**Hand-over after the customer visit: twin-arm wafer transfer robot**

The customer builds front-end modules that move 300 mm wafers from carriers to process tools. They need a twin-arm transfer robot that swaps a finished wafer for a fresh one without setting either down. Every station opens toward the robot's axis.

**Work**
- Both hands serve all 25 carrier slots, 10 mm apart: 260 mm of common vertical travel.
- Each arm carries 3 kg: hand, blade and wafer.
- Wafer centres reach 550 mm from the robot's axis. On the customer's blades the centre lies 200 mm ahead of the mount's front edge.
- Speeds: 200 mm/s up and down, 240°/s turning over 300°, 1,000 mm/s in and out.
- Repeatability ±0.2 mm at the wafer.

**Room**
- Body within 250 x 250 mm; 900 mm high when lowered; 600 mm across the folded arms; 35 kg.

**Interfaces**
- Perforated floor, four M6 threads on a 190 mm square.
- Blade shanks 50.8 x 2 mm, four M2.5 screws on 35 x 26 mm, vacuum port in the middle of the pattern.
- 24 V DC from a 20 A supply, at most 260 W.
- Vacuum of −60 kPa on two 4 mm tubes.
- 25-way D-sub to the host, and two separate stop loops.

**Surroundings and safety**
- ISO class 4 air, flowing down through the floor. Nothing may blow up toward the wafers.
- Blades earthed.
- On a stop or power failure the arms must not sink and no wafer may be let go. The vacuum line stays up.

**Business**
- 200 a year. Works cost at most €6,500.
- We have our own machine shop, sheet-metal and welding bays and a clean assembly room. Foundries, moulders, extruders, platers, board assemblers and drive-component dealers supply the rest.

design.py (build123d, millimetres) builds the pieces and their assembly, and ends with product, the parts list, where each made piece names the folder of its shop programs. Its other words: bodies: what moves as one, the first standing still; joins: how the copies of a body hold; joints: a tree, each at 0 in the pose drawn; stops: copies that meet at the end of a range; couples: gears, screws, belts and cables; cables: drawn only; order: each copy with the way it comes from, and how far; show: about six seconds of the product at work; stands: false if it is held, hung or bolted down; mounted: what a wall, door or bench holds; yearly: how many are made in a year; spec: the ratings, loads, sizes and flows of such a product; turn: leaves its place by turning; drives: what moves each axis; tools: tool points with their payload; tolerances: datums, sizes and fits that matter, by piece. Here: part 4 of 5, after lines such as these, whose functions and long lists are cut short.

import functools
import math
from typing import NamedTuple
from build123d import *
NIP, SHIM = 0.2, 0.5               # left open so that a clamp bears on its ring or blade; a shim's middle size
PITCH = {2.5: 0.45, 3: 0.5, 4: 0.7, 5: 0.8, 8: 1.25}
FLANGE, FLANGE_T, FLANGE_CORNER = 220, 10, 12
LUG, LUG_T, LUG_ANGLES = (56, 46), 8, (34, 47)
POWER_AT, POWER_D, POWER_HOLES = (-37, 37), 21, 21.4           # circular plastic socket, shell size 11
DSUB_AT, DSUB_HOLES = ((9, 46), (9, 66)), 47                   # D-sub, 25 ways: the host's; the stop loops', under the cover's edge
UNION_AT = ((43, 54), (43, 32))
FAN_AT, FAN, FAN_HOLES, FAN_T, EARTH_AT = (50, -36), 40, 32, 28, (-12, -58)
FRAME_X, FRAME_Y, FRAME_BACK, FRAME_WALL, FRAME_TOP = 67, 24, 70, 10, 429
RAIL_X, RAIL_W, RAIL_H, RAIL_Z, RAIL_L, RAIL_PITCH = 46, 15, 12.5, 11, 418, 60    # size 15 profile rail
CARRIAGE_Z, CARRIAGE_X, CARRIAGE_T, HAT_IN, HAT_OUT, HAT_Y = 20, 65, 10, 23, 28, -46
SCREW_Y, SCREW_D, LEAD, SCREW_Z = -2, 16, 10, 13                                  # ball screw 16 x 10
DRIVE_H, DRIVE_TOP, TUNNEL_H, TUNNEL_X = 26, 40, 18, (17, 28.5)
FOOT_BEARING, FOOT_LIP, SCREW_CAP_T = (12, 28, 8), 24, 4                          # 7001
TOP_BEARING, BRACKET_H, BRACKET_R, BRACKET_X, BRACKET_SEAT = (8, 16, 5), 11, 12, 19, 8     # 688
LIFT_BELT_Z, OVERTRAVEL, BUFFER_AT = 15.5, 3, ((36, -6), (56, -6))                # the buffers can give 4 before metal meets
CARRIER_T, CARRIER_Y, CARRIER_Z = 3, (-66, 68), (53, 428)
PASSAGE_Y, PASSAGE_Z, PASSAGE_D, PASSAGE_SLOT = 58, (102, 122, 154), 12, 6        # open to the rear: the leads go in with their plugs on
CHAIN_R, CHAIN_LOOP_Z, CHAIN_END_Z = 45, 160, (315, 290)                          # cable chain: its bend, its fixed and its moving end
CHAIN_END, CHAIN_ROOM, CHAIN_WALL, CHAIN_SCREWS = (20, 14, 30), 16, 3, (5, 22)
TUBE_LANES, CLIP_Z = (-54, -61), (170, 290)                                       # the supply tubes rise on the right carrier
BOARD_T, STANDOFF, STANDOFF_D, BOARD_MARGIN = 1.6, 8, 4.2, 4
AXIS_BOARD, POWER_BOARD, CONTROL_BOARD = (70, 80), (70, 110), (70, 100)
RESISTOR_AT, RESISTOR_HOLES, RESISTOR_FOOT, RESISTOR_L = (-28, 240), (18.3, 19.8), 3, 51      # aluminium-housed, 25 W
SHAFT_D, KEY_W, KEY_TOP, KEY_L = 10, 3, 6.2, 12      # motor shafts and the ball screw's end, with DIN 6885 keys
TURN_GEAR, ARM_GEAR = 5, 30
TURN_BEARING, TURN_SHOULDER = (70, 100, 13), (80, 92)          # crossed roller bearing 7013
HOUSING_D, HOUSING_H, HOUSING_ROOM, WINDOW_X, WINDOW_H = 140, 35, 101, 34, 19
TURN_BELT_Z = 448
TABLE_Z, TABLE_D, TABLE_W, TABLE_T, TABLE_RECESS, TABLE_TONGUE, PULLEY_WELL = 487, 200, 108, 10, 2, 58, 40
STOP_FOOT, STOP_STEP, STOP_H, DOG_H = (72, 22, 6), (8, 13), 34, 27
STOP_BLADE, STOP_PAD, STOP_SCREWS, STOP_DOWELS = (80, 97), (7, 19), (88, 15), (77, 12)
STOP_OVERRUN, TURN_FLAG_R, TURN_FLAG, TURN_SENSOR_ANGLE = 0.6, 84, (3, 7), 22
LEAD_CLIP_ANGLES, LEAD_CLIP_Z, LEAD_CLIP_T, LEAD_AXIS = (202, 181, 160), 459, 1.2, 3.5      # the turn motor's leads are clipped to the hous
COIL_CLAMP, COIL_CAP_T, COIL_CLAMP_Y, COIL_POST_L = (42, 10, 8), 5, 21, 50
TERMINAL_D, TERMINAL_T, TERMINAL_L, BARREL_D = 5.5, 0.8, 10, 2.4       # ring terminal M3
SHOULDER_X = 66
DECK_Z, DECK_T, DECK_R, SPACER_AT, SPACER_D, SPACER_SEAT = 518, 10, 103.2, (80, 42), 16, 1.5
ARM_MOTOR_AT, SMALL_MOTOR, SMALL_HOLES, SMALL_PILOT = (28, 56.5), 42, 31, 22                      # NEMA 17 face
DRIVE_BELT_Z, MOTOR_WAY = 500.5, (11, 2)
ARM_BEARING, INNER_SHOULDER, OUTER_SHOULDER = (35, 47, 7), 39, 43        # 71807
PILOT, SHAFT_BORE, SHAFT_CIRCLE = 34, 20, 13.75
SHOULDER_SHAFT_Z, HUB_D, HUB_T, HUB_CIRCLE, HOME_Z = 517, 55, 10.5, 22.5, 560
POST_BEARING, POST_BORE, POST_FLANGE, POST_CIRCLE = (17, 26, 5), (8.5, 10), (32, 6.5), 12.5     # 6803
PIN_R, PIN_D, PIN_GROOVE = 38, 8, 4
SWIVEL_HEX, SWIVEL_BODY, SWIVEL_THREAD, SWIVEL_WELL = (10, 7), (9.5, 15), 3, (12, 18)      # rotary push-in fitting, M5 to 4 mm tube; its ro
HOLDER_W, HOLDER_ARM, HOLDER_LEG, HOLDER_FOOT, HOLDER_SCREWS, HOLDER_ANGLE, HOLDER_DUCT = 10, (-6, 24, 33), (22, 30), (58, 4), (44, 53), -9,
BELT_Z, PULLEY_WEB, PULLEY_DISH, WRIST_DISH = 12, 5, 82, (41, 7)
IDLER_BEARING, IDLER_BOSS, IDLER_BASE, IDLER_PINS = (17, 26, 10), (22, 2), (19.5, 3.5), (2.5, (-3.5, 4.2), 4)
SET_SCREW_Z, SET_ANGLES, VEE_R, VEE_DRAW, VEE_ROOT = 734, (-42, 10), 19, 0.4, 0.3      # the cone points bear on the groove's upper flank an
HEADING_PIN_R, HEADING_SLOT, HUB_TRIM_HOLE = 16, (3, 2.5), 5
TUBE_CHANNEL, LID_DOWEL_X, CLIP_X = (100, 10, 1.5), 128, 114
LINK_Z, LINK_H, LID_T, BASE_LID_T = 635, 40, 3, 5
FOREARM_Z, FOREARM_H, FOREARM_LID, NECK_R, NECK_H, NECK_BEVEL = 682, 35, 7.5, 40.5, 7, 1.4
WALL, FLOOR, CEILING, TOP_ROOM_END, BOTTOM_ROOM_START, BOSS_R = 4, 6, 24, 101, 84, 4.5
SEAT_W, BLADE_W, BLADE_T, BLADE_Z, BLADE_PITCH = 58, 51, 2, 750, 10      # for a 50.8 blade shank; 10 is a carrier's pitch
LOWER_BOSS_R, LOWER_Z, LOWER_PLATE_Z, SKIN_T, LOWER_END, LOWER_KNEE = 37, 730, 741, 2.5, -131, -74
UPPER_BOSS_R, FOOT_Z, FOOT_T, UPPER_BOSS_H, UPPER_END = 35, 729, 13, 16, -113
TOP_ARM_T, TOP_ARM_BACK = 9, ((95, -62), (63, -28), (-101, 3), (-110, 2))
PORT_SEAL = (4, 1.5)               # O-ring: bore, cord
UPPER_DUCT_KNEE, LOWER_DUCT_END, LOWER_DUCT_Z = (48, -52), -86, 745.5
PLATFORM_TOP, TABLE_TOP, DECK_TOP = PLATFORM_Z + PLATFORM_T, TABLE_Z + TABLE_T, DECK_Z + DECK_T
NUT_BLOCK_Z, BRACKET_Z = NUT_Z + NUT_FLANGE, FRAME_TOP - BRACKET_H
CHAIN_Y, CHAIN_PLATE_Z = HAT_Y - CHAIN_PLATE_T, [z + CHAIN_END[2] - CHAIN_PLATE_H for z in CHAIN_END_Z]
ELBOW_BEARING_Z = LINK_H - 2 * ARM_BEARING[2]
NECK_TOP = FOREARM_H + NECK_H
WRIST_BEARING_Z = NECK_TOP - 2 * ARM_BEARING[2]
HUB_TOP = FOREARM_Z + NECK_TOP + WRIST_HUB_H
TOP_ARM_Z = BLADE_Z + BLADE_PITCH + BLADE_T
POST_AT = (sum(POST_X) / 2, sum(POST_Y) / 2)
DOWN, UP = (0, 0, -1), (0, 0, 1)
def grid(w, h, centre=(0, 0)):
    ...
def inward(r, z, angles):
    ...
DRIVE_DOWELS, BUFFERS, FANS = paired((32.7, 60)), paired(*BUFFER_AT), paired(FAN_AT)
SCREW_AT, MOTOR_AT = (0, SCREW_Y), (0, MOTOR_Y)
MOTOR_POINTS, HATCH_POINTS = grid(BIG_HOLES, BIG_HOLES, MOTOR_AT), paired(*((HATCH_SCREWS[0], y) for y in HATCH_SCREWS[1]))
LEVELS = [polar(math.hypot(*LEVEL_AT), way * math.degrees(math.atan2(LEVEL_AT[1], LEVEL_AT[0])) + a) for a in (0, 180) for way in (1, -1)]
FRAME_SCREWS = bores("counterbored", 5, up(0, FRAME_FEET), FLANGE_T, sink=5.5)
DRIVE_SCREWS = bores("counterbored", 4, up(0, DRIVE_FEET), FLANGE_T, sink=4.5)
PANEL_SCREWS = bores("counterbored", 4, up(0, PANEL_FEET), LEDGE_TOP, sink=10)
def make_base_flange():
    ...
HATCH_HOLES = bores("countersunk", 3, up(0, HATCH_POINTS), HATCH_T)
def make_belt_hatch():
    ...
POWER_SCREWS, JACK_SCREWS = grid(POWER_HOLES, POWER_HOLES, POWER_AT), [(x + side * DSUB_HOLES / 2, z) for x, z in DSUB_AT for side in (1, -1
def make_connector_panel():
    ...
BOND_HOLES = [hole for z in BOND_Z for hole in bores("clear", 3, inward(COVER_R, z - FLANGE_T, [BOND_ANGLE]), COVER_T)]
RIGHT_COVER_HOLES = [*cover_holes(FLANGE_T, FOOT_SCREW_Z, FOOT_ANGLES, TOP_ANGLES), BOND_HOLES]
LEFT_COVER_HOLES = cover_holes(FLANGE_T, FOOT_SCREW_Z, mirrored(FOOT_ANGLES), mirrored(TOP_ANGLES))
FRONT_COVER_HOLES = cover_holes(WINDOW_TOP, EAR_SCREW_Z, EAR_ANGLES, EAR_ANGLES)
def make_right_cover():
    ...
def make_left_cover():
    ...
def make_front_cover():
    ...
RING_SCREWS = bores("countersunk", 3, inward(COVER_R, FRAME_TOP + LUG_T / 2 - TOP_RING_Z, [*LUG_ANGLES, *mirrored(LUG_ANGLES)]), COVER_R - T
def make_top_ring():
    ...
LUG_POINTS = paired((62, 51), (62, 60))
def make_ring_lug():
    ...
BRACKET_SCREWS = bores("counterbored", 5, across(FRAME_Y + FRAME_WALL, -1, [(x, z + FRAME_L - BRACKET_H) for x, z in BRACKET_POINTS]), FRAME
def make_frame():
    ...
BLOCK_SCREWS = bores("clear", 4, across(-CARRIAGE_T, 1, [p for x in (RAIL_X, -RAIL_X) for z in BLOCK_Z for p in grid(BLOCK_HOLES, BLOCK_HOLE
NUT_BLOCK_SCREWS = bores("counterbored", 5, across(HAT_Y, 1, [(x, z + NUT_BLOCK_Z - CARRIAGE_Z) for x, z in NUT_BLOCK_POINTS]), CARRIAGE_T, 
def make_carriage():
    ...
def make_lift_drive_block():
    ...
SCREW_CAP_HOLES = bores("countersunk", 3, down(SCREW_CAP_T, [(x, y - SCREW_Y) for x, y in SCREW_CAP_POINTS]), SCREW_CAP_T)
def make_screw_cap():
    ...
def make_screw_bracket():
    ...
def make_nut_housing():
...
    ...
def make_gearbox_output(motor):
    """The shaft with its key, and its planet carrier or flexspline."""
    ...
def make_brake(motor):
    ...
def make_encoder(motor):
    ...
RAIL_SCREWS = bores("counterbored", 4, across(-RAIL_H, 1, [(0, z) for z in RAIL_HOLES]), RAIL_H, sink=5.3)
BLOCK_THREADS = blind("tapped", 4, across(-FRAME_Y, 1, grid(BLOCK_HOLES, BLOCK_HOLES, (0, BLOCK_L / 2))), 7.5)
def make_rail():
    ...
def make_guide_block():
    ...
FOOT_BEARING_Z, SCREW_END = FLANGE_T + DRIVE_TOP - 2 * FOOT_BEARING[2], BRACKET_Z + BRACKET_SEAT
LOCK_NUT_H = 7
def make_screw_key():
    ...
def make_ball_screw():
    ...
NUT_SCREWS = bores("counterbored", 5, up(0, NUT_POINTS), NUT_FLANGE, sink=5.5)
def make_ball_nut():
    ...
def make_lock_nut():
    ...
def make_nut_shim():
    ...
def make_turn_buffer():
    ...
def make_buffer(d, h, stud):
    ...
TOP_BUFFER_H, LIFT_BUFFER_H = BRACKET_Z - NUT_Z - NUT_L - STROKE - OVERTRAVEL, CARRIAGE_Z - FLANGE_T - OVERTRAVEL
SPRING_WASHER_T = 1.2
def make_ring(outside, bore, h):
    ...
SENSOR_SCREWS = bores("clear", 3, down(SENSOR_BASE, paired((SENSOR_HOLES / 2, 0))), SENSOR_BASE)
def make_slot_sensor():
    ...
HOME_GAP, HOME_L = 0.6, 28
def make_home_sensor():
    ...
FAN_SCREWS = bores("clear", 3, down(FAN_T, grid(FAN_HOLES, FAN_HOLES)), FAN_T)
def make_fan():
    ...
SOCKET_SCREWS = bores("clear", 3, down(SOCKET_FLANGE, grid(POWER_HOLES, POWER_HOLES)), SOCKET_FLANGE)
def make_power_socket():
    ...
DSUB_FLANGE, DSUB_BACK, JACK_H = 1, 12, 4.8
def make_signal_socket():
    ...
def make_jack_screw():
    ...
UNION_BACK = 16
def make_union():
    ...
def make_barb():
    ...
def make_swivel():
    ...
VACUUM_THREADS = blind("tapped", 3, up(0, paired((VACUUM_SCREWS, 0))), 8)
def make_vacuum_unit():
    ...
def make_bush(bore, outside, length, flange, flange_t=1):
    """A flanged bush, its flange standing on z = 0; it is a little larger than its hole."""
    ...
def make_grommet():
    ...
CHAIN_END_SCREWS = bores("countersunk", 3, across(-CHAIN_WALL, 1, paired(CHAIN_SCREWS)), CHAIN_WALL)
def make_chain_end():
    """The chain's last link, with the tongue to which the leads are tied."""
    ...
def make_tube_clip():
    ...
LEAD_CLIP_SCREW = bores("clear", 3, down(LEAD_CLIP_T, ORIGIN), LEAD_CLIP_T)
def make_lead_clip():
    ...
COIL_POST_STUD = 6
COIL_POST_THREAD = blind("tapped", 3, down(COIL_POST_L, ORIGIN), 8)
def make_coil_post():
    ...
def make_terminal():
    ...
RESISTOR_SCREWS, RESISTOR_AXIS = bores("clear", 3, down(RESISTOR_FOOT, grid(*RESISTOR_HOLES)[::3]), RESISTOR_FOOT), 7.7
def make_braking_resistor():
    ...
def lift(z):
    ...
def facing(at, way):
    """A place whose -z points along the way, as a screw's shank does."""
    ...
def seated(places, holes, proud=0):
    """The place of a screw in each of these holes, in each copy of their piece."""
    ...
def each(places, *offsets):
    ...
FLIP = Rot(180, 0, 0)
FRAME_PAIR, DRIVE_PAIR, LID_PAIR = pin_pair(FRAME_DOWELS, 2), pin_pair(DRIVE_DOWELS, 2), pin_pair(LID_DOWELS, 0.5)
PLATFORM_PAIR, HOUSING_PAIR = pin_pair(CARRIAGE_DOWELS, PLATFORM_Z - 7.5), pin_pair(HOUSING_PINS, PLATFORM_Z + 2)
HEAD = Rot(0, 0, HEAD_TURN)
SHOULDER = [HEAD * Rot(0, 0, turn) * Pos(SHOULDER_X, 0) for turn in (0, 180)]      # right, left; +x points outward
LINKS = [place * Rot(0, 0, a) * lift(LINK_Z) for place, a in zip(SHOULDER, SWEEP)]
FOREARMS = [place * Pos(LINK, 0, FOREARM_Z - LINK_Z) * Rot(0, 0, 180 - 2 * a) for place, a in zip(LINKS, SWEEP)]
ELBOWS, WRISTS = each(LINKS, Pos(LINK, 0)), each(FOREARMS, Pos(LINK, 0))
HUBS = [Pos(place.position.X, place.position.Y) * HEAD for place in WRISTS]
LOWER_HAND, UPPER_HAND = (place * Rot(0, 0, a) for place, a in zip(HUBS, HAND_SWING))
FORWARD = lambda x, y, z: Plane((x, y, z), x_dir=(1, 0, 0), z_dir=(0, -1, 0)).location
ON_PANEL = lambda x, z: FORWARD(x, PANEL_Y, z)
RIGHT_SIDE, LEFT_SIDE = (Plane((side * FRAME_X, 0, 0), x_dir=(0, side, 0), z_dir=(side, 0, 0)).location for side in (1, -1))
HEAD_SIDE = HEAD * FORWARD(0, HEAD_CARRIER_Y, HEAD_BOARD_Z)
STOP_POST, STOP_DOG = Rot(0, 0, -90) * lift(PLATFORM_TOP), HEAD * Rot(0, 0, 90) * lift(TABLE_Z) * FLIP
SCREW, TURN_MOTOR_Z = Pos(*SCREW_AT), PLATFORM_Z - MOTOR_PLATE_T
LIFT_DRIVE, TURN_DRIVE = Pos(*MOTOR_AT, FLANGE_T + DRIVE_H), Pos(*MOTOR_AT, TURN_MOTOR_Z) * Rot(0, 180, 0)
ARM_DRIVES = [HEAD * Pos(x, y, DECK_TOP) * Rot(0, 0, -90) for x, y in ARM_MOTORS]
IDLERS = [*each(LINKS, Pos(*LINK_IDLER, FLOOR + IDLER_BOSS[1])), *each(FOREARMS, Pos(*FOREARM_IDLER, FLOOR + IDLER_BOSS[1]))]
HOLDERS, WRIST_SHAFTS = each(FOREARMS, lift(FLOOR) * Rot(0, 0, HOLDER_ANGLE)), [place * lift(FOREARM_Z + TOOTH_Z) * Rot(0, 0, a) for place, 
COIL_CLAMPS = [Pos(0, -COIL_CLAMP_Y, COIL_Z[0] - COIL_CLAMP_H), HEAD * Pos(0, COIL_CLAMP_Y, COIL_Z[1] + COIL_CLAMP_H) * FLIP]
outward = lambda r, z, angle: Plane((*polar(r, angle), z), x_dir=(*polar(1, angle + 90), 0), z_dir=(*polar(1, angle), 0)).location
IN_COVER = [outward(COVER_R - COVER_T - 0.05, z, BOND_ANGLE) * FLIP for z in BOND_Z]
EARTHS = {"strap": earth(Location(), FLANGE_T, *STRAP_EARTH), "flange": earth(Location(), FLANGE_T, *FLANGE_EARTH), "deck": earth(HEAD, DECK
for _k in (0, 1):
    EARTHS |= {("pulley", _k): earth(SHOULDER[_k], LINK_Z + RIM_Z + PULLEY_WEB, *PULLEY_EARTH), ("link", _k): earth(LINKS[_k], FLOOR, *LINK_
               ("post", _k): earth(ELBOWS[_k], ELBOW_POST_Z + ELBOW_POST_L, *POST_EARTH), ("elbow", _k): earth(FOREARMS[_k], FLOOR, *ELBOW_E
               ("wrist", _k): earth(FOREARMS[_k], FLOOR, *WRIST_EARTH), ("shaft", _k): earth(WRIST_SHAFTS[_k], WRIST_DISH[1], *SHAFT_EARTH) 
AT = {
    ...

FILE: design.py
    "Post bearing": each(SHOULDER, lift(TABLE_Z + POST_SEAT - POST_BEARING[2])), "Idler bearing": each(IDLERS, lift(IDLER_BASE[1])),
    "Lift motor": [LIFT_DRIVE], "Lift shaft": [LIFT_DRIVE * Rot(0, 0, 90)], "Turn motor": [TURN_DRIVE], "Turn shaft": [TURN_DRIVE * Rot(0, 0, 90)], "Arm motor": ARM_DRIVES, "Arm shaft": each(ARM_DRIVES, Rot(0, 0, 180)),
    "Lift pulley": [Pos(x, y, LIFT_BELT_Z - PULLEY_DROP) * Rot(0, 0, a) for (x, y), a in ((SCREW_AT, -90), (MOTOR_AT, 90))],
    "Turn motor pulley": [Pos(*MOTOR_AT, TURN_BELT_Z - PULLEY_DROP) * Rot(0, 0, 90)], "Arm motor pulley": each(ARM_DRIVES, lift(DRIVE_BELT_Z - PULLEY_DROP - DECK_TOP) * Rot(0, 0, 180)),
    "Lift belt": [SCREW * lift(LIFT_BELT_Z) * Rot(0, 0, 90)], "Turn belt": [lift(TURN_BELT_Z) * Rot(0, 0, 90)],
    "Drive belt": [HEAD * Pos(*s, DRIVE_BELT_Z) * Rot(0, 0, math.degrees(math.atan2(m[1], m[0] - s[0]))) for s, m in zip(SHOULDERS, ARM_MOTORS)],
    "Link belt": each(LINKS, lift(BELT_Z)), "Forearm belt": each(FOREARMS, lift(BELT_Z)),
    "Lift buffer": [Pos(x, y, FLANGE_T) for x, y in BUFFERS], "Top buffer": [SCREW * lift(BRACKET_Z - TOP_BUFFER_H)], "Turn buffer": [STOP_POST * Rot(0, 0, side * STOP_WEDGE) * lift(STOP_H - STOP_PAD[1] - 0.5) for side in (1, -1)],
    "Lift sensor": [RIGHT_SIDE * Pos(SENSOR_Y, z) * FLIP for z in SENSOR_Z], "Turn sensor": [Rot(0, 0, a) * Pos(TURN_FLAG_R, 0, PLATFORM_TOP) for a in TURN_SENSORS],
    "Home sensor": each(SHOULDER, Pos(-ARM_BEARING[0] / 2 - HOME_GAP, 0, HOME_Z) * Rot(0, -90, 0)),
    "Fan": [Pos(x, y, FLANGE_T) for x, y in FANS], "Power socket": [ON_PANEL(*POWER_AT)], "Signal socket": [ON_PANEL(*at) for at in DSUB_AT], "Jack screw": [ON_PANEL(*at) * lift(DSUB_FLANGE) for at in JACK_SCREWS],
    "Tube union": [ON_PANEL(*at) for at in UNION_AT], "Vacuum unit": [HEAD * Pos(x, y, DECK_TOP) for x, y in VACUUM_UNITS], "Tube barb": each(HOLDERS, facing(*HOLDER_PORT[0]) * FLIP),
    "Elbow swivel": each(HOLDERS, lift(HOLDER_ARM[1])), "Wrist swivel": each(HUBS, lift(FOREARM_Z + NECK_TOP + HUB_RECESS)),
    "Post bush": each(SHOULDER, lift(TABLE_Z + POST_FACE + 3)), "Preload shim": each(LINKS, lift(SHOULDER_BEARING_Z[0] - SHIM - LINK_Z)),
    "Braking resistor": [LEFT_SIDE * Pos(*RESISTOR_AT, CARRIER_T)], "Chain end": [Pos(side * CHAIN_R, CHAIN_Y, z) for side, z in zip((1, -1), CHAIN_END_Z)],
    "Seat shim": each(ELBOWS, lift(ELBOW_BEARING_Z - SHIM)) + each(WRISTS, lift(WRIST_BEARING_Z - SHIM)), "Nut shim": [FORWARD(0, HAT_Y + CARRIAGE_T, NUT_BLOCK_Z)],
    "Tube clip": [*(RIGHT_SIDE * Pos(y, z + 10 * k, CARRIER_T) * Rot(0, 0, 90) for k, y in enumerate(TUBE_LANES) for z in CLIP_Z),
                  *each(LINKS, Pos(CLIP_X, 0, BASE_LID_T - TUBE_CHANNEL[2])), *each(FOREARMS, Pos(CLIP_X, 0, LID_T))],
    "Lead clip": [outward(HOUSING_D / 2, LEAD_CLIP_Z, a) for a in LEAD_CLIP_ANGLES], "Coil post": [HEAD * Pos(x, y, DECK_TOP) for x, y in COIL_CLAMP_POINTS],
    "Earth terminal": list(EARTHS.values()), "Cover terminal": [IN_COVER[0] * Rot(0, 0, 90)],
    "Wrist set screw": [hand * facing(*mouth) for k, hand in enumerate((LOWER_HAND, UPPER_HAND)) for mouth in inward(VEE_R + VEE_DRAW + CONE_TIP + CONE_SCREW_L, SET_SCREW_Z, set_angles(k))],
    "Grommet": [RIGHT_SIDE * Pos(PASSAGE_Y, z, CARRIER_T) for z in PASSAGE_Z], "Spring washer": [UPPER_HAND * Pos(x, y, TOP_ARM_Z + TOP_ARM_T + 1) for x, y in POST_POINTS],
    "Diamond pin": [FRAME_PAIR[1], DRIVE_PAIR[1], PLATFORM_PAIR[1], HOUSING_PAIR[1]], "Lid diamond pin": each(LINKS, LID_PAIR[1] * lift(LID_PIN[1]) * FLIP),
}
BEARINGS = {"Foot bearing": FOOT_BEARING, "Top bearing": TOP_BEARING, "Turn bearing": TURN_BEARING, "Shoulder bearing": ARM_BEARING, "Elbow bearing": ARM_BEARING,
            "Wrist bearing": ARM_BEARING, "Post bearing": POST_BEARING, "Idler bearing": IDLER_BEARING}
AT |= {f"{bearing} {which} ring": AT[bearing] for bearing in BEARINGS for which in ("inner", "outer")}
AT |= {f"{axis} {part}": AT[f"{axis} motor"] for axis in ("Lift", "Turn", "Arm") for part in ("stator", "encoder", "brake", "gearbox")}

AT |= {f"{axis} {part}": AT[f"{axis} shaft"] for axis in ("Lift", "Turn", "Arm") for part in ("rotor", "gearbox output")}
on = lambda piece, holes, proud=0: seated(AT[piece], holes, proud)
slotted = lambda place, way, z, points: [place * facing((x, y, z), way) for x, y in points]
pulley_screws = lambda piece: each(AT[piece], facing((KEY_TOP + 4, 0, set_screw_z(piece)), (-1, 0, 0)))
board_screws = lambda piece, size: [place * Pos(x, y, BOARD_T) for place in AT[piece] for x, y in board_holes(size)]
cover_screws = lambda k: on("Right cover", RIGHT_COVER_HOLES[k]) + on("Left cover", LEFT_COVER_HOLES[k]) + on("Front cover", FRONT_COVER_HOLES[k])
standoffs = lambda place, points: [place * Pos(x, y) for x, y in points]
AT |= {"Cover top screw": cover_screws(1), "Screw key": AT["Ball screw"]}

FASTENERS = {
    "Levelling screw": ("ISO4026 M8x10", [Pos(x, y, FLANGE_T) for x, y in LEVELS]),
    "Frame screw": ("ISO4762 M5x16", on("Base flange", FRAME_SCREWS)),
    "Frame dowel": ("ISO2338 4x16", [FRAME_PAIR[0]]),
    "Drive block dowel": ("ISO2338 4x16", [DRIVE_PAIR[0]]),
    "Drive block screw": ("ISO4762 M4x16", on("Base flange", DRIVE_SCREWS)),
    "Panel screw": ("ISO4762 M4x16", on("Base flange", PANEL_SCREWS)),
    "Socket screw": ("ISO7380 M3x8", on("Power socket", SOCKET_SCREWS)),
    "Fan screw": ("ISO4762 M3x35", on("Fan", FAN_SCREWS)),
    "Earth washer": ("ISO7089 M4", [Pos(*EARTH_AT, FLANGE_T)]),
    "Earth screw": ("ISO4762 M4x8", [Pos(*EARTH_AT, FLANGE_T + 0.8)]),
    "Hatch screw": ("ISO10642 M3x8", on("Belt hatch", HATCH_HOLES)),
    "Cover screw": ("ISO7380 M3x6", cover_screws(0)),
    "Bonding screw": ("ISO7380 M3x6", on("Right cover", BOND_HOLES)),
    "Bonding nut": ("ISO4032 M3", [IN_COVER[0] * lift(TERMINAL_T), IN_COVER[1]]),
    "Terminal screw": ("ISO7380 M3x6", each(AT["Earth terminal"], lift(TERMINAL_T))),
    "Top ring screw": ("ISO10642 M3x12", on("Top ring", RING_SCREWS)),
    "Ring lug screw": ("ISO4762 M4x16", slotted(lift(FRAME_TOP), DOWN, LUG_T, LUG_POINTS)),
    "Rail screw": ("ISO4762 M4x16", on("Rail", RAIL_SCREWS)),
    "Guide block screw": ("ISO4762 M4x16", on("Carriage", BLOCK_SCREWS)),
    "Nut screw": ("ISO4762 M5x16", on("Ball nut", NUT_SCREWS)),
    "Nut housing screw": ("ISO4762 M5x16", on("Carriage", NUT_BLOCK_SCREWS)),
    "Screw cap screw": ("ISO10642 M3x10", on("Screw cap", SCREW_CAP_HOLES)),
    "Screw bracket screw": ("ISO4762 M5x16", on("Frame", BRACKET_SCREWS)),
    "Screw bracket dowel": ("ISO2338 4x16", [facing((0, FRAME_Y - 6.5, BRACKET_Z + BRACKET_H / 2), (0, -1, 0))]),
    "Lift motor screw": ("ISO4762 M4x16", slotted(lift(FLANGE_T), UP, TUNNEL_H, MOTOR_POINTS)),
    "Pulley set screw": ("ISO4026 M4x4", pulley_screws("Lift pulley") + pulley_screws("Turn motor pulley") + pulley_screws("Arm motor pulley")),
    "Flag screw": ("ISO7380 M3x6", on("Lift flag", FLAG_HOLES)),
    "Carrier screw": ("ISO7380 M4x10", on("Right carrier", carrier_screws(1)) + on("Left carrier", carrier_screws(-1))),
    "Head carrier screw": ("ISO7380 M4x10", on("Head carrier", HEAD_CARRIER_MOUNTS)),
    "Bridge screw": ("ISO10642 M3x8", on("Right carrier", BRIDGE_SCREWS)),
    "Chain plate screw": ("ISO4762 M4x20", on("Chain plate", CHAIN_PLATE_MOUNTS)),
    "Chain end screw": ("ISO10642 M3x8", on("Chain end", CHAIN_END_SCREWS)),
    "Lift sensor screw": ("ISO4762 M3x6", on("Lift sensor", SENSOR_SCREWS)),
    "Resistor screw": ("ISO4762 M3x6", on("Braking resistor", RESISTOR_SCREWS)),
    "Turn sensor screw": ("ISO4762 M3x8", on("Turn sensor", SENSOR_SCREWS)),
    "Standoff": ("STANDOFF M3x8", standoffs(RIGHT_SIDE, RIGHT_STANDOFFS) + standoffs(HEAD_SIDE, HEAD_STANDOFFS) + standoffs(LEFT_SIDE, LEFT_STANDOFFS)),
    "Board screw": ("ISO7380 M3x6", board_screws("Axis board", AXIS_BOARD) + board_screws("Head board", AXIS_BOARD) + board_screws("Power board", POWER_BOARD) + board_screws("Control board", CONTROL_BOARD)),
    "Platform screw": ("ISO4762 M5x16", on("Lift platform", PLATFORM_SCREWS)),
    "Platform dowel": ("ISO2338 4x16", [PLATFORM_PAIR[0]]),
    "Turn motor screw": ("ISO10642 M4x12", on("Turn motor plate", MOTOR_PLATE_HOLES)),
    "Motor plate washer": ("ISO7089 M4", slotted(lift(TURN_MOTOR_Z), UP, 0, MOTOR_PLATE_POINTS)),
    "Motor plate screw": ("ISO4762 M4x12", slotted(lift(TURN_MOTOR_Z), UP, -WASHER[4][2], MOTOR_PLATE_POINTS)),
    "Housing dowel": ("ISO2338 4x16", [HOUSING_PAIR[0]]),
    "Turn housing screw": ("ISO4762 M5x30", on("Turn housing", HOUSING_SCREWS)),
    "Turn ring screw": ("ISO10642 M3x10", on("Turn bearing ring", TURN_RING_HOLES)),
    "Turn pulley screw": ("ISO4762 M5x20", on("Turn pulley", TURN_PULLEY_HOLES)),
    "Turntable screw": ("ISO4762 M5x14", on("Turntable", TABLE_SCREWS)),
    "Lead clip screw": ("ISO7380 M3x6", on("Lead clip", LEAD_CLIP_SCREW)),
    "Coil clamp screw": ("ISO4762 M3x14", [place * Pos(*hole.at[:2]) * FLIP for place in COIL_CLAMPS for hole in COIL_CLAMP_MOUNTS]),
    "Coil cap screw": ("ISO7380 M3x12", on("Coil clamp cap", COIL_CAP_MOUNTS)),
    "Stop post screw": ("ISO10642 M5x16", seated([STOP_POST, STOP_DOG], STOP_MOUNTS)),
    "Stop dowel": ("ISO2338 4x14", each([STOP_POST, STOP_DOG], *(Pos(x, y, STOP_FOOT[2] - 14.5) for x, y in either_side(*STOP_DOWELS)))),
    "Turn flag": ("ISO2338 3x14", [STOP_DOG * Pos(TURN_FLAG_R, 0, DOG_H - TURN_FLAG[1])]),
    "Post clamp screw": ("ISO4762 M5x25", on("Post clamp", POST_CLAMP_HOLES)),
    "Deck washer": ("ISO7089 M5", on("Deck", DECK_SCREWS)),
    "Deck screw": ("ISO4762 M5x40", on("Deck", DECK_SCREWS, WASHER[5][2])),
    "Pillar screw": ("ISO4762 M4x20", on("Deck", PILLAR_FOOT_SCREWS)),
    "Vacuum unit screw": ("ISO4762 M3x12", on("Deck", VACUUM_UNIT_SCREWS)),
    "Arm motor screw": ("ISO4762 M3x10", slotted(HEAD * lift(DECK_Z), UP, ARM_MOTOR_SINK, [p for at in ARM_MOTORS for p in grid(SMALL_HOLES, SMALL_HOLES, at)])),
    "Shoulder housing screw": ("ISO4762 M4x14", on("Shoulder housing", CARTRIDGE_SCREWS)),
    "Drive pulley screw": ("ISO4762 M4x20", on("Drive pulley", DRIVE_PULLEY_HOLES)),
    "Head screw": ("ISO10642 M3x16", on("Head cover", HEAD_SCREWS)),
    "Sleeve screw": ("ISO10642 M3x16", on("Head cover", SLEEVE_SCREWS)),
    "Service cap screw": ("ISO10642 M2.5x8", on("Service cap", CAP_HOLES)),
    "Link screw": ("ISO10642 M4x16", on("Lower link", LINK_SCREWS)),
    "Link stop pin": ("ISO2338 8x14", each(LINKS, Pos(-PIN_R, 0, FLOOR - 14))),
    "Shoulder pulley washer": ("ISO7089 M3", on("Shoulder pulley", SHOULDER_PULLEY_SCREWS)),
    "Shoulder pulley screw": ("ISO4762 M3x12", on("Shoulder pulley", SHOULDER_PULLEY_SCREWS, WASHER[3][2])),
    "Link top lid screw": ("ISO10642 M2.5x8", on("Link top lid", LINK_LID_HOLES)),
    "Link bottom lid screw": ("ISO10642 M2.5x10", on("Link bottom lid", BASE_LID_SCREWS)),
    "Lid dowel": ("ISO2338 3x10", each(LINKS, LID_PAIR[0])),
    "Elbow post screw": ("ISO10642 M3x10", on("Link bottom lid", ELBOW_POST_SCREWS)),
    "Bearing cap screw": ("ISO10642 M2.5x8", on("Bearing cap", BEARING_CAP_HOLES)),
    "Idler washer": ("ISO7089 M4", on("Idler eccentric", IDLER_SCREW)),
    "Idler screw": ("ISO4762 M4x20", on("Idler eccentric", IDLER_SCREW, WASHER[4][2])),
    "Forearm screw": ("ISO4762 M4x12", on("Forearm", FOREARM_SCREWS)),
    "Forearm lid screw": ("ISO10642 M2.5x12", on("Forearm lid", FOREARM_LID_HOLES)),
    "Forearm bottom lid screw": ("ISO10642 M2.5x8", on("Forearm bottom lid", WRIST_LID_HOLES)),
    "Holder screw": ("ISO4762 M3x10", on("Swivel holder", HOLDER_MOUNTS)),
    "Hub screw": ("ISO4762 M4x16", on("Wrist hub", HUB_SCREWS)),
    "Heading pin": ("ISO2338 3x8", each(HUBS, Pos(HEADING_PIN_R, 0, HUB_TOP - 6))),
    "Hub seal": ("ORING 6x1.5", each(HUBS, lift(HUB_TOP - 0.4 * HUB_SEAL[1]))),
    "Skin screw": ("ISO10642 M2.5x8", on("Lower wrist skin", SKIN_HOLES)),
    "Duct plug": ("ISO4026 M5x5", [LOWER_HAND * facing((-SHOULDER_X, LOWER_END + 0.5, LOWER_DUCT_Z), (0, 1, 0))]),
    "Lower clamp screw": ("ISO10642 M2.5x10", on("Lower blade clamp", LOWER_CLAMP_HOLES)),
    "Upper clamp screw": ("ISO10642 M2.5x14", on("Bracket arm", UPPER_BLADE_SCREWS)),
    "Post seal": ("ORING 4x1.5", [UPPER_HAND * Pos(*POST_AT, z) for z in (FOOT_Z + FOOT_T + 0.4 * PORT_SEAL[1], TOP_ARM_Z - 0.4 * PORT_SEAL[1])]),
    "Blade seal": ("ORING 4x1.5", [LOWER_HAND * Pos(*LOWER_PORT, BLADE_Z - 0.3 * PORT_SEAL[1]), UPPER_HAND * Pos(*UPPER_PORT, TOP_ARM_Z + 0.3 * PORT_SEAL[1])]),
    "Bracket washer": ("ISO7089 M5", on("Bracket arm", TOP_ARM_SCREWS)),
    "Bracket screw": ("ISO4762 M5x40", on("Bracket arm", TOP_ARM_SCREWS, 1 + SPRING_WASHER_T)),
}


def placed(where, shape):
    return [place * shape for place in AT[where]]


def fastened(name):
    return [place * make_fastener(FASTENERS[name][0]) for place in FASTENERS[name][1]]


if __name__ == "__main__":
    assembly = Compound(children=[
        *placed("Base flange", make_base_flange()),  # Base flange
        *placed("Belt hatch", make_belt_hatch()),  # Belt hatch
        *placed("Connector panel", make_connector_panel()),  # Connector panel
        *placed("Right cover", make_right_cover()),  # Right cover
        *placed("Left cover", make_left_cover()),  # Left cover
        *placed("Front cover", make_front_cover()),  # Front cover
        *placed("Top ring", make_top_ring()),  # Top ring
        *placed("Ring lug", make_ring_lug()),  # Ring lug
        *placed("Frame", make_frame()),  # Frame
        *placed("Carriage", make_carriage()),  # Carriage
        *placed("Lift drive block", make_lift_drive_block()),  # Lift drive block
        *placed("Screw cap", make_screw_cap()),  # Screw cap
        *placed("Screw bracket", make_screw_bracket()),  # Screw bracket
        *placed("Nut housing", make_nut_housing()),  # Nut housing
        *placed("Lift flag", make_lift_flag()),  # Lift flag
        *placed("Right carrier", make_right_carrier()),  # Right carrier
        *placed("Left carrier", make_left_carrier()),  # Left carrier
        *placed("Head carrier", make_head_carrier()),  # Head carrier
        *placed("Cable bridge", make_cable_bridge()),  # Cable bridge
        *placed("Chain plate", make_chain_plate()),  # Chain plate
        *placed("Axis board", make_axis_board()),  # Axis board
        *placed("Head board", make_head_board()),  # Head board
        *placed("Power board", make_power_board()),  # Power board
        *placed("Control board", make_control_board()),  # Control board
        *placed("Lift platform", make_lift_platform()),  # Lift platform
        *placed("Turn motor plate", make_turn_motor_plate()),  # Turn motor plate
        *placed("Stop post", make_stop_post()),  # Stop post
        *placed("Stop dog", make_stop_dog()),  # Stop dog
        *placed("Turn housing", make_turn_housing()),  # Turn housing
        *placed("Turn bearing ring", make_turn_bearing_ring()),  # Turn bearing ring
        *placed("Turn spindle", make_turn_spindle()),  # Turn spindle
        *placed("Turn pulley", make_turn_pulley()),  # Turn pulley
        *placed("Coil clamp", make_coil_clamp()),  # Coil clamp
        *placed("Coil clamp cap", make_coil_clamp_cap()),  # Coil clamp cap
        *placed("Turntable", make_turntable()),  # Turntable
        *placed("Deck spacer", make_deck_spacer()),  # Deck spacer
        *placed("Deck", make_deck()),  # Deck
        *placed("Pillar", make_pillar()),  # Pillar
        *placed("Head cover", make_head_cover()),  # Head cover
        *placed("Sleeve", make_sleeve()),  # Sleeve
        *placed("Sleeve lug", make_sleeve_lug()),  # Sleeve lug
        *placed("Rest lug", make_rest_lug()),  # Rest lug
        *placed("Service cap", make_service_cap()),  # Service cap
        *placed("Shoulder housing", make_shoulder_housing()),  # Shoulder housing
        *placed("Shoulder shaft", make_shoulder_shaft()),  # Shoulder shaft
        *placed("Drive pulley", make_drive_pulley()),  # Drive pulley
        *placed("Shoulder post", make_shoulder_post()),  # Shoulder post
        *placed("Post clamp", make_post_clamp()),  # Post clamp
        *placed("Shoulder pulley", make_shoulder_pulley()),  # Shoulder pulley
        *placed("Lower link", make_lower_link()),  # Lower link
        *placed("Link top lid", make_link_top_lid()),  # Link top lid
        *placed("Link bottom lid", make_link_bottom_lid()),  # Link bottom lid
        *placed("Forearm", make_forearm()),  # Forearm
        *placed("Forearm lid", make_forearm_lid()),  # Forearm lid
        *placed("Forearm bottom lid", make_forearm_bottom_lid()),  # Forearm bottom lid
        *placed("Elbow shaft", make_elbow_shaft()),  # Elbow shaft
        *placed("Elbow collar", make_elbow_collar()),  # Elbow collar
        *placed("Elbow post", make_elbow_post()),  # Elbow post
        *placed("Swivel holder", make_swivel_holder()),  # Swivel holder
        *placed("Bearing cap", make_bearing_cap()),  # Bearing cap
        *placed("Idler eccentric", make_idler_eccentric()),  # Idler eccentric
        *placed("Wrist shaft", make_wrist_shaft()),  # Wrist shaft
        *placed("Wrist hub", make_wrist_hub()),  # Wrist hub
        *placed("Lower wrist block", make_lower_wrist_block()),  # Lower wrist block
        *placed("Lower wrist skin", make_lower_wrist_skin()),  # Lower wrist skin
        *placed("Lower blade clamp", make_lower_blade_clamp()),  # Lower blade clamp
        *placed("Bracket foot", make_bracket_foot()),  # Bracket foot
        *placed("Foot duct cover", make_foot_duct_cover()),  # Foot duct cover
        *placed("Bracket post", make_bracket_post()),  # Bracket post
        *placed("Bracket arm", make_bracket_arm()),  # Bracket arm
        *placed("Arm duct cover", make_arm_duct_cover()),  # Arm duct cover
        *placed("Upper blade clamp", make_upper_blade_clamp()),  # Upper blade clamp
        *placed("Rail", make_rail()),  # Rail
        *placed("Guide block", make_guide_block()),  # Guide block
        *placed("Ball screw", make_ball_screw()),  # Ball screw
        *placed("Ball nut", make_ball_nut()),  # Ball nut
        *placed("Lock nut", make_lock_nut()),  # Lock nut
        *placed("Screw key", make_screw_key()),  # Screw key
        *placed("Nut shim", make_nut_shim()),  # Nut shim
        *placed("Foot bearing inner ring", make_bearing(FOOT_BEARING, "inner")),  # Foot bearing inner ring
        *placed("Foot bearing outer ring", make_bearing(FOOT_BEARING, "outer")),  # Foot bearing outer ring
        *placed("Top bearing inner ring", make_bearing(TOP_BEARING, "inner")),  # Top bearing inner ring
        *placed("Top bearing outer ring", make_bearing(TOP_BEARING, "outer")),  # Top bearing outer ring
        *placed("Turn bearing inner ring", make_bearing(TURN_BEARING, "inner")),  # Turn bearing inner ring
        *placed("Turn bearing outer ring", make_bearing(TURN_BEARING, "outer")),  # Turn bearing outer ring
        *placed("Shoulder bearing inner ring", make_bearing(ARM_BEARING, "inner")),  # Shoulder bearing inner ring
        *placed("Shoulder bearing outer ring", make_bearing(ARM_BEARING, "outer")),  # Shoulder bearing outer ring
        *placed("Elbow bearing inner ring", make_bearing(ARM_BEARING, "inner")),  # Elbow bearing inner ring
        *placed("Elbow bearing outer ring", make_bearing(ARM_BEARING, "outer")),  # Elbow bearing outer ring
        *placed("Wrist bearing inner ring", make_bearing(ARM_BEARING, "inner")),  # Wrist bearing inner ring
        *placed("Wrist bearing outer ring", make_bearing(ARM_BEARING, "outer")),  # Wrist bearing outer ring
        *placed("Post bearing inner ring", make_bearing(POST_BEARING, "inner")),  # Post bearing inner ring
        *placed("Post bearing outer ring", make_bearing(POST_BEARING, "outer")),  # Post bearing outer ring
        *placed("Idler bearing inner ring", make_bearing(IDLER_BEARING, "inner")),  # Idler bearing inner ring
        *placed("Idler bearing outer ring", make_bearing(IDLER_BEARING, "outer")),  # Idler bearing outer ring
        *placed("Lift stator", make_stator(LIFT_MOTOR)),  # Lift stator
        *placed("Lift rotor", make_rotor(LIFT_MOTOR)),  # Lift rotor
        *placed("Lift encoder", make_encoder(LIFT_MOTOR)),  # Lift encoder
        *placed("Lift brake", make_brake(LIFT_MOTOR)),  # Lift brake
        *placed("Turn stator", make_stator(TURN_MOTOR)),  # Turn stator
        *placed("Turn rotor", make_rotor(TURN_MOTOR)),  # Turn rotor
        *placed("Turn encoder", make_encoder(TURN_MOTOR)),  # Turn encoder
        *placed("Turn gearbox", make_gearbox_housing(TURN_MOTOR)),  # Turn gearbox
        *placed("Turn gearbox output", make_gearbox_output(TURN_MOTOR)),  # Turn gearbox output
        *placed("Arm stator", make_stator(ARM_MOTOR)),  # Arm stator
        *placed("Arm rotor", make_rotor(ARM_MOTOR)),  # Arm rotor
        *placed("Arm encoder", make_encoder(ARM_MOTOR)),  # Arm encoder
        *placed("Arm gearbox", make_gearbox_housing(ARM_MOTOR)),  # Arm gearbox
        *placed("Arm gearbox output", make_gearbox_output(ARM_MOTOR)),  # Arm gearbox output
        *placed("Lift pulley", make_motor_pulley("Lift pulley")),  # Lift pulley
        *placed("Turn motor pulley", make_motor_pulley("Turn motor pulley")),  # Turn motor pulley
        *placed("Arm motor pulley", make_motor_pulley("Arm motor pulley")),  # Arm motor pulley
        *placed("Lift belt", make_belt("Lift belt")),  # Lift belt
        *placed("Turn belt", make_belt("Turn belt")),  # Turn belt
        *placed("Drive belt", make_belt("Drive belt")),  # Drive belt
        *placed("Link belt", make_belt("Link belt")),  # Link belt
        *placed("Forearm belt", make_belt("Forearm belt")),  # Forearm belt
        *placed("Lift buffer", make_buffer(10, LIFT_BUFFER_H, 4)),  # Lift buffer
        *placed("Top buffer", make_ring(2 * BRACKET_R, SCREW_D + 1, TOP_BUFFER_H)),  # Top buffer
        *placed("Turn buffer", make_turn_buffer()),  # Turn buffer
        *placed("Lift sensor", make_slot_sensor()),  # Lift sensor
        *placed("Turn sensor", make_slot_sensor()),  # Turn sensor
        *placed("Home sensor", make_home_sensor()),  # Home sensor
        *placed("Fan", make_fan()),  # Fan
        *placed("Power socket", make_power_socket()),  # Power socket
        *placed("Signal socket", make_signal_socket()),  # Signal socket
        *placed("Jack screw", make_jack_screw()),  # Jack screw
        *placed("Tube union", make_union()),  # Tube union
        *placed("Vacuum unit", make_vacuum_unit()),  # Vacuum unit
        *placed("Tube barb", make_barb()),  # Tube barb
        *placed("Elbow swivel", make_swivel()),  # Elbow swivel
        *placed("Wrist swivel", make_swivel()),  # Wrist swivel
        *placed("Grommet", make_grommet()),  # Grommet
        *placed("Post bush", make_bush(POST_BORE[1] - 2, POST_BORE[1], 5, 15)),  # Post bush
        *placed("Preload shim", make_ring(INNER_SHOULDER, PILOT + 0.1, SHIM)),  # Preload shim
        *placed("Seat shim", make_ring(ARM_BEARING[1] - 0.1, OUTER_SHOULDER, SHIM)),  # Seat shim
        *placed("Braking resistor", make_braking_resistor()),  # Braking resistor
        *placed("Chain end", make_chain_end()),  # Chain end
        *placed("Tube clip", make_tube_clip()),  # Tube clip
        *placed("Lead clip", make_lead_clip()),  # Lead clip
        *placed("Coil post", make_coil_post()),  # Coil post
        *placed("Earth terminal", make_terminal()),  # Earth terminal
        *placed("Cover terminal", make_terminal()),  # Cover terminal
        *placed("Spring washer", make_ring(9.2, 5.1, SPRING_WASHER_T)),  # Spring washer
        *placed("Diamond pin", make_diamond_pin(*DIAMOND_PIN)),  # Diamond pin
        *placed("Lid diamond pin", make_diamond_pin(*LID_PIN)),  # Lid diamond pin
        *fastened("Levelling screw"),  # Levelling screw
        *fastened("Frame screw"),  # Frame screw
        *fastened("Frame dowel"),  # Frame dowel
        *fastened("Drive block dowel"),  # Drive block dowel
        *fastened("Drive block screw"),  # Drive block screw
        *fastened("Panel screw"),  # Panel screw
        *fastened("Socket screw"),  # Socket screw
        *fastened("Fan screw"),  # Fan screw
        *fastened("Earth washer"),  # Earth washer
        *fastened("Earth screw"),  # Earth screw
        *fastened("Hatch screw"),  # Hatch screw
        *fastened("Cover screw"),  # Cover screw
        *fastened("Bonding screw"),  # Bonding screw
        *fastened("Bonding nut"),  # Bonding nut
        *fastened("Terminal screw"),  # Terminal screw
        *placed("Cover top screw", make_low_head_screw()),  # Cover top screw
        *fastened("Top ring screw"),  # Top ring screw
        *fastened("Ring lug screw"),  # Ring lug screw
        *fastened("Rail screw"),  # Rail screw
        *fastened("Guide block screw"),  # Guide block screw
        *fastened("Nut screw"),  # Nut screw
        *fastened("Nut housing screw"),  # Nut housing screw
        *fastened("Screw cap screw"),  # Screw cap screw
        *fastened("Screw bracket screw"),  # Screw bracket screw
        *fastened("Screw bracket dowel"),  # Screw bracket dowel
        *fastened("Lift motor screw"),  # Lift motor screw
        *fastened("Pulley set screw"),  # Pulley set screw
        *fastened("Flag screw"),  # Flag screw
        *fastened("Carrier screw"),  # Carrier screw
        *fastened("Head carrier screw"),  # Head carrier screw
        *fastened("Bridge screw"),  # Bridge screw
        *fastened("Chain plate screw"),  # Chain plate screw
        *fastened("Chain end screw"),  # Chain end screw
        *fastened("Lift sensor screw"),  # Lift sensor screw
        *fastened("Resistor screw"),  # Resistor screw
        *fastened("Turn sensor screw"),  # Turn sensor screw
        *fastened("Standoff"),  # Standoff
        *fastened("Board screw"),  # Board screw
        *fastened("Platform screw"),  # Platform screw
        *fastened("Platform dowel"),  # Platform dowel
        *fastened("Turn motor screw"),  # Turn motor screw
        *fastened("Motor plate washer"),  # Motor plate washer
        *fastened("Motor plate screw"),  # Motor plate screw
        *fastened("Housing dowel"),  # Housing dowel
        *fastened("Turn housing screw"),  # Turn housing screw
        *fastened("Turn ring screw"),  # Turn ring screw
        *fastened("Turn pulley screw"),  # Turn pulley screw
        *fastened("Turntable screw"),  # Turntable screw
        *fastened("Lead clip screw"),  # Lead clip screw
        *fastened("Coil clamp screw"),  # Coil clamp screw
        *fastened("Coil cap screw"),  # Coil cap screw

        *fastened("Stop post screw"),  # Stop post screw
        *fastened("Stop dowel"),  # Stop dowel
        *fastened("Turn flag"),  # Turn flag
        *fastened("Post clamp screw"),  # Post clamp screw
        *fastened("Deck washer"),  # Deck washer
        *fastened("Deck screw"),  # Deck screw
        *fastened("Pillar screw"),  # Pillar screw
        *fastened("Vacuum unit screw"),  # Vacuum unit screw
        *fastened("Arm motor screw"),  # Arm motor screw
        *fastened("Shoulder housing screw"),  # Shoulder housing screw
        *fastened("Drive pulley screw"),  # Drive pulley screw
        *fastened("Head screw"),  # Head screw
        *fastened("Sleeve screw"),  # Sleeve screw
        *fastened("Service cap screw"),  # Service cap screw
        *fastened("Link screw"),  # Link screw
        *fastened("Link stop pin"),  # Link stop pin
        *fastened("Shoulder pulley washer"),  # Shoulder pulley washer
        *fastened("Shoulder pulley screw"),  # Shoulder pulley screw
        *fastened("Link top lid screw"),  # Link top lid screw
        *fastened("Link bottom lid screw"),  # Link bottom lid screw
        *fastened("Lid dowel"),  # Lid dowel
        *fastened("Elbow post screw"),  # Elbow post screw
        *fastened("Bearing cap screw"),  # Bearing cap screw
        *fastened("Idler washer"),  # Idler washer
        *fastened("Idler screw"),  # Idler screw
        *fastened("Forearm screw"),  # Forearm screw
        *fastened("Forearm lid screw"),  # Forearm lid screw
        *fastened("Forearm bottom lid screw"),  # Forearm bottom lid screw
        *fastened("Holder screw"),  # Holder screw
        *fastened("Hub screw"),  # Hub screw
        *fastened("Heading pin"),  # Heading pin
        *fastened("Hub seal"),  # Hub seal
        *placed("Wrist set screw", make_cone_screw()),  # Wrist set screw
        *fastened("Skin screw"),  # Skin screw
        *fastened("Duct plug"),  # Duct plug
        *fastened("Lower clamp screw"),  # Lower clamp screw
        *fastened("Upper clamp screw"),  # Upper clamp screw
        *fastened("Post seal"),  # Post seal
        *fastened("Blade seal"),  # Blade seal
        *fastened("Bracket washer"),  # Bracket washer
        *fastened("Bracket screw"),  # Bracket screw
    ])


# ================================================================ the product
PLACES = AT | {name: places for name, (_, places) in FASTENERS.items()}
SIDES, HANDS = ("right", "left"), ("lower hand", "upper hand")
FRONT, REAR = (0, -1, 0), (0, 1, 0)
ALUMINIUM, SHEET, HARD_ALUMINIUM, STAINLESS, STAINLESS_SHEET = "aluminium 6061-T6", "aluminium 5052-H32", "aluminium 7075-T6", "stainless steel 303", "stainless steel 304"


def copies(*names, part=(0, 1)):
    """The copies of these pieces; with part = (k, n), the k-th of n equal shares of each."""
    k, n = part
    return [f"{name}-{i + 1}" for name in names for i in range(k * len(PLACES[name]) // n, (k + 1) * len(PLACES[name]) // n)]


def rings(which, *bearings, part=(0, 1)):
    return copies(*(f"{bearing} bearing {which} ring" for bearing in bearings), part=part)


def earth_points(*keys, names=("Earth terminal", "Terminal screw")):
    return [f"{name}-{list(EARTHS).index(key) + 1}" for name in names for key in keys]


def point(place, *at):
    return [round(v, 3) + 0.0 for v in (place * Pos(*at or (0, 0, 0))).position]


def heading(place, way):
    return [round(v, 5) + 0.0 for v in (place * Pos(*way)).position - place.position]


def made(material, *names, finish=None):
    finish = finish or ("stainless steel" if "stainless" in material else "aluminium")
    return {name: {"folder": name.lower().replace(" ", "_"), "material": material, "finish": finish} for name in names}


def bought(what, material, finish, threads=None, **grams):
    """The parts of one bought unit, each with its mass; the threads are those of the first."""
    parts = {name.replace("_", " "): {"bought": what, "material": material, "finish": finish, "grams": g} for name, g in grams.items()}
    if threads:
        next(iter(parts.values()))["threads"] = threads
    return parts


def thread(male, d, start, end, pitch=None):
    return {"male": male, "d": d, "pitch": pitch or PITCH[d], "from": [round(v, 3) for v in start], "to": [round(v, 3) for v in end]}


def tapped(holes):
    return [thread(False, h.d, h.at, Vector(h.at) + Vector(h.way) * h.depth, h.pitch) for h in holes]


def bearing(name, what, grams):
    return bought(what, "bearing steel 100Cr6", "steel", **{f"{name}_bearing_inner_ring": round(0.4 * grams), f"{name}_bearing_outer_ring": round(0.6 * grams)})


def pulley(name, grams):
    return bought(f"timing pulley 3GT, {MOTOR_PULLEYS[name]} teeth, for a belt of {belt_w(name)}, bore {SHAFT_D} with keyway, {('one flange', 'flanged')[pulley_rims(name) - 1]}", ALUMINIUM, "aluminium", tapped(pulley_thread(name)), **{name: grams})


PIECES = {
    **made(ALUMINIUM, "Base flange", "Belt hatch", "Connector panel", "Top ring", "Ring lug", "Frame", "Carriage", "Lift drive block", "Screw cap", "Screw bracket", "Nut housing", "Cable bridge", "Chain plate",
           "Lift platform", "Turn motor plate", "Turn housing", "Turn bearing ring", "Turntable", "Deck spacer", "Deck", "Pillar", "Head cover", "Sleeve", "Sleeve lug", "Rest lug", "Shoulder housing",
           "Lower link", "Link top lid", "Link bottom lid", "Forearm", "Forearm lid", "Forearm bottom lid", "Elbow collar", "Post clamp", "Coil clamp", "Coil clamp cap", "Swivel holder",
           "Lower wrist block", "Lower wrist skin", "Lower blade clamp", "Bracket foot", "Bracket post", "Bracket arm", "Arm duct cover", "Upper blade clamp"),
    **made(ALUMINIUM, "Bearing cap", finish="black anodised aluminium"),
    **made(SHEET, "Right cover", "Left cover", "Front cover", "Right carrier", "Left carrier", "Head carrier"),
    **made(HARD_ALUMINIUM, "Turn pulley", "Drive pulley", "Shoulder pulley", "Elbow shaft", "Elbow post", "Wrist shaft", "Stop post", "Stop dog"),
    **made(STAINLESS, "Turn spindle", "Wrist hub", "Shoulder shaft", "Shoulder post", "Idler eccentric"),
    **made(STAINLESS_SHEET, "Lift flag", "Foot duct cover"),
    **made("acetal (POM)", "Service cap", finish="black plastic"),
    **made("FR4", "Axis board", "Head board", "Power board", "Control board", finish="green plastic"),
    **bought(f"profile rail, size {RAIL_W}, {RAIL_L} long", "bearing steel 100Cr6", "steel", Rail=590),
    **bought(f"ball guide block, size {RAIL_W}, narrow", "bearing steel 100Cr6", "steel", tapped(BLOCK_THREADS), Guide_block=170),
    **bought(f"ball screw {SCREW_D} x {LEAD} with flange nut and machined ends", "bearing steel 100Cr6", "steel",
             [thread(True, FOOT_BEARING[0], (0, 0, FOOT_BEARING_Z - LOCK_NUT_H - SCREW_Z - 0.5), (0, 0, FOOT_BEARING_Z - SCREW_Z + 2), 1)], Ball_screw=570, Ball_nut=200),
    **bought("self-locking bearing nut M12 x 1", "steel C45", "blackened steel", [thread(False, FOOT_BEARING[0], (0, 0, 0), (0, 0, LOCK_NUT_H), 1)], Lock_nut=7),
    **bought("parallel key DIN 6885 A 3 x 3 x 12", "steel C45", "steel", Screw_key=0.8),
    **bought("laminated shim 43 x 30, peeled until the nut runs true to the rails", STAINLESS_SHEET, "stainless steel", Nut_shim=4.7),
    **bearing("Foot", "angular contact ball bearing 7001, 12 x 28 x 8", 22), **bearing("Turn", "crossed roller bearing 7013, 70 x 100 x 13", 350),
    **{name: part for joint in ("Shoulder", "Elbow", "Wrist") for name, part in bearing(joint, "angular contact ball bearing 71807-2RZ with gap seals, 35 x 47 x 7", 29).items()},
    **{f"{joint} bearing {which} ring": {"bought": f"BEARING {size}"} for joint, size in (("Top", 688), ("Post", 6803)) for which in ("inner", "outer")},
    **bearing("Idler", "pair of ball bearings 6803 ZZ as a smooth belt idler, 17 x 26 x 10", 15),
    **bought("stepper motor NEMA 23, 24 V 5.6 A 0.9 mH 1.9 N m, with 24 V 5 W 1.5 N m brake and absolute encoder", "steel C45", "black paint", tapped(motor_threads(LIFT_MOTOR)),
             Lift_stator=760, Lift_rotor=320, Lift_brake=400, Lift_encoder=70),
    **bought(f"stepper motor NEMA 23, 24 V 2.8 A 1.2 N m, with preloaded {TURN_GEAR}:1 planetary gearbox, backlash under 1 arcmin, and absolute encoder", "steel C45", "black paint", tapped(motor_threads(TURN_MOTOR)),
             Turn_gearbox=400, Turn_gearbox_output=200, Turn_stator=500, Turn_rotor=220, Turn_encoder=70),
    **bought(f"stepper motor NEMA 17, 24 V 1.7 A 0.45 N m, with {ARM_GEAR}:1 strain wave gearbox and absolute encoder", "steel C45", "black paint", tapped(motor_threads(ARM_MOTOR)),
             Arm_gearbox=150, Arm_gearbox_output=70, Arm_stator=250, Arm_rotor=100, Arm_encoder=40),
    **pulley("Lift pulley", 18), **pulley("Turn motor pulley", 17), **pulley("Arm motor pulley", 40),
    **{name: {"bought": belt_name(name), "material": "TPU", "finish": "black rubber"} for name in BELTS},
    **bought("urethane buffer 10 x 7 with M4 stud", "TPU", "black rubber", [thread(True, 4, (0, 0, 0), (0, 0, -8))], Lift_buffer=2),
    **bought("urethane buffer pad 17 x 19 x 7, 90 Shore A", "TPU", "black rubber", Turn_buffer=2.7),
    **bought("urethane buffer ring 24 x 17 x 6", "TPU", "black rubber", Top_buffer=2),
    **{name: part for axis in ("Lift", "Turn") for name, part in bought("slot photo sensor 24 V 15 mA", "PBT-GF30", "black plastic", **{f"{axis}_sensor": 3}).items()},
    **bought("inductive sensor M8 x 1, range 2 mm, 24 V 10 mA, with lock nut", STAINLESS, "stainless steel", [thread(True, 8, (0, 0, 0), (0, 0, HOME_L), 1)], Home_sensor=14),
    **bought("fan 40 x 28, 24 V 4 W, 32 m3/h", "PBT-GF30", "black plastic", Fan=45),
    **bought("circular power socket, shell 11, 4 pins, 13 A", "PA6-GF30", "black plastic", Power_socket=14),
    **bought("D-sub socket, 25 ways, shell size 3", "steel DC01", "nickel", Signal_socket=14),
    **bought("D-sub jack screw M3", "brass C360", "nickel", [thread(True, 3, (0, 0, 0), (0, 0, -6))], Jack_screw=1),
    **bought("bulkhead push-in union M8 x 1 for 4 mm tube", "brass C360", "nickel", [thread(True, 8, (0, 0, 0), (0, 0, -UNION_BACK), 1)], Tube_union=11),
    **bought("vacuum unit with normally open 3/2 solenoid valve 24 V 1 W, filter and vacuum switch contact", "PBT-GF30", "light grey plastic", tapped(VACUUM_THREADS), Vacuum_unit=60),
    **bought("barb fitting M5 for 4 mm tube", "brass C360", "nickel", [thread(True, 5, (0, 0, 0), (0, 0, 4))], Tube_barb=2),
    **{name: part for joint in ("Elbow", "Wrist") for name, part in bought("straight rotary push-in fitting with ball bearings, M5 to 4 mm tube, for vacuum", "brass C360", "nickel",
                                                                           [thread(True, 5, (0, 0, 0), (0, 0, SWIVEL_THREAD))], **{f"{joint}_swivel": 9}).items()},
    **bought("slit push-in cable sleeve grommet 12 x 13", "rubber", "black rubber", Grommet=1),
    **bought("flanged plastic bush 8 x 10 x 6", "acetal (POM)", "white plastic", Post_bush=0.4),
    **bought("shim ring 34 x 39, chosen from 0.1 to 0.9 for the preload", STAINLESS_SHEET, "stainless steel", Preload_shim=1.1),
    **bought("shim ring 43 x 47, chosen from 0.3 to 1.2 to bring the outer rings flush", STAINLESS_SHEET, "stainless steel", Seat_shim=1.1),
    **bought(f"end link with tie tongue, for a cable chain {CHAIN_ROOM} x {CHAIN_ROOM} inside, radius {CHAIN_R}", "PA6-GF30", "black plastic", Chain_end=5),
    **bought("self-adhesive clip for 4 mm tube", "PA6", "white plastic", Tube_clip=0.1),
    **bought("screw-on clip for two cables, 5 and 4 mm", "PA6", "black plastic", Lead_clip=0.4),
    **bought(f"hexagon spacer M3 x {COIL_POST_L}, male and female", STAINLESS, "stainless steel", [thread(True, 3, (0, 0, 0), (0, 0, -COIL_POST_STUD)), *tapped(COIL_POST_THREAD)], Coil_post=10),
    **{name: part for host in ("Earth", "Cover") for name, part in bought("crimp ring terminal M3, tinned", "copper", "nickel", **{f"{host}_terminal": 0.3}).items()},
    **bought("cone point set screw ISO 4027 M4 x 10", "alloy steel 42CrMo4", "nickel", [thread(True, 4, (0, 0, 0), (0, 0, 2 - CONE_TIP - CONE_SCREW_L))], Wrist_set_screw=0.8),
    **bought("braking resistor 15 ohm, 25 W, aluminium-housed", ALUMINIUM, "aluminium", Braking_resistor=14),
    **bought("extra-low head screw M3 x 6, head 6 x 0.8", STAINLESS_SHEET, "stainless steel", [thread(True, 3, (0, 0, 0), (0, 0, -LOW_HEAD_L))], Cover_top_screw=0.5),
    **bought("spring lock washer DIN 127 M5", "stainless spring steel 301", "stainless steel", Spring_washer=0.3),
    **bought("diamond dowel pin 4 m6 x 16, hardened and ground, head 3.97", "bearing steel 100Cr6", "steel", Diamond_pin=1.3),
    **bought("diamond dowel pin 3 m6 x 10, hardened and ground, head 2.97", "bearing steel 100Cr6", "steel", Lid_diamond_pin=0.44),
    **{name: {"bought": standard, **({"finish": "stainless steel"} if standard.startswith("ISO") else {})} for name, (standard, _) in FASTENERS.items()},
}
for _name in ("Lift rotor", "Turn rotor", "Arm rotor", "Turn gearbox output", "Arm gearbox output"):
    PIECES[_name]["finish"] = "steel"

COIL_CLAMP_PARTS = ("Coil clamp", "Coil clamp cap", "Coil clamp screw", "Coil cap screw")
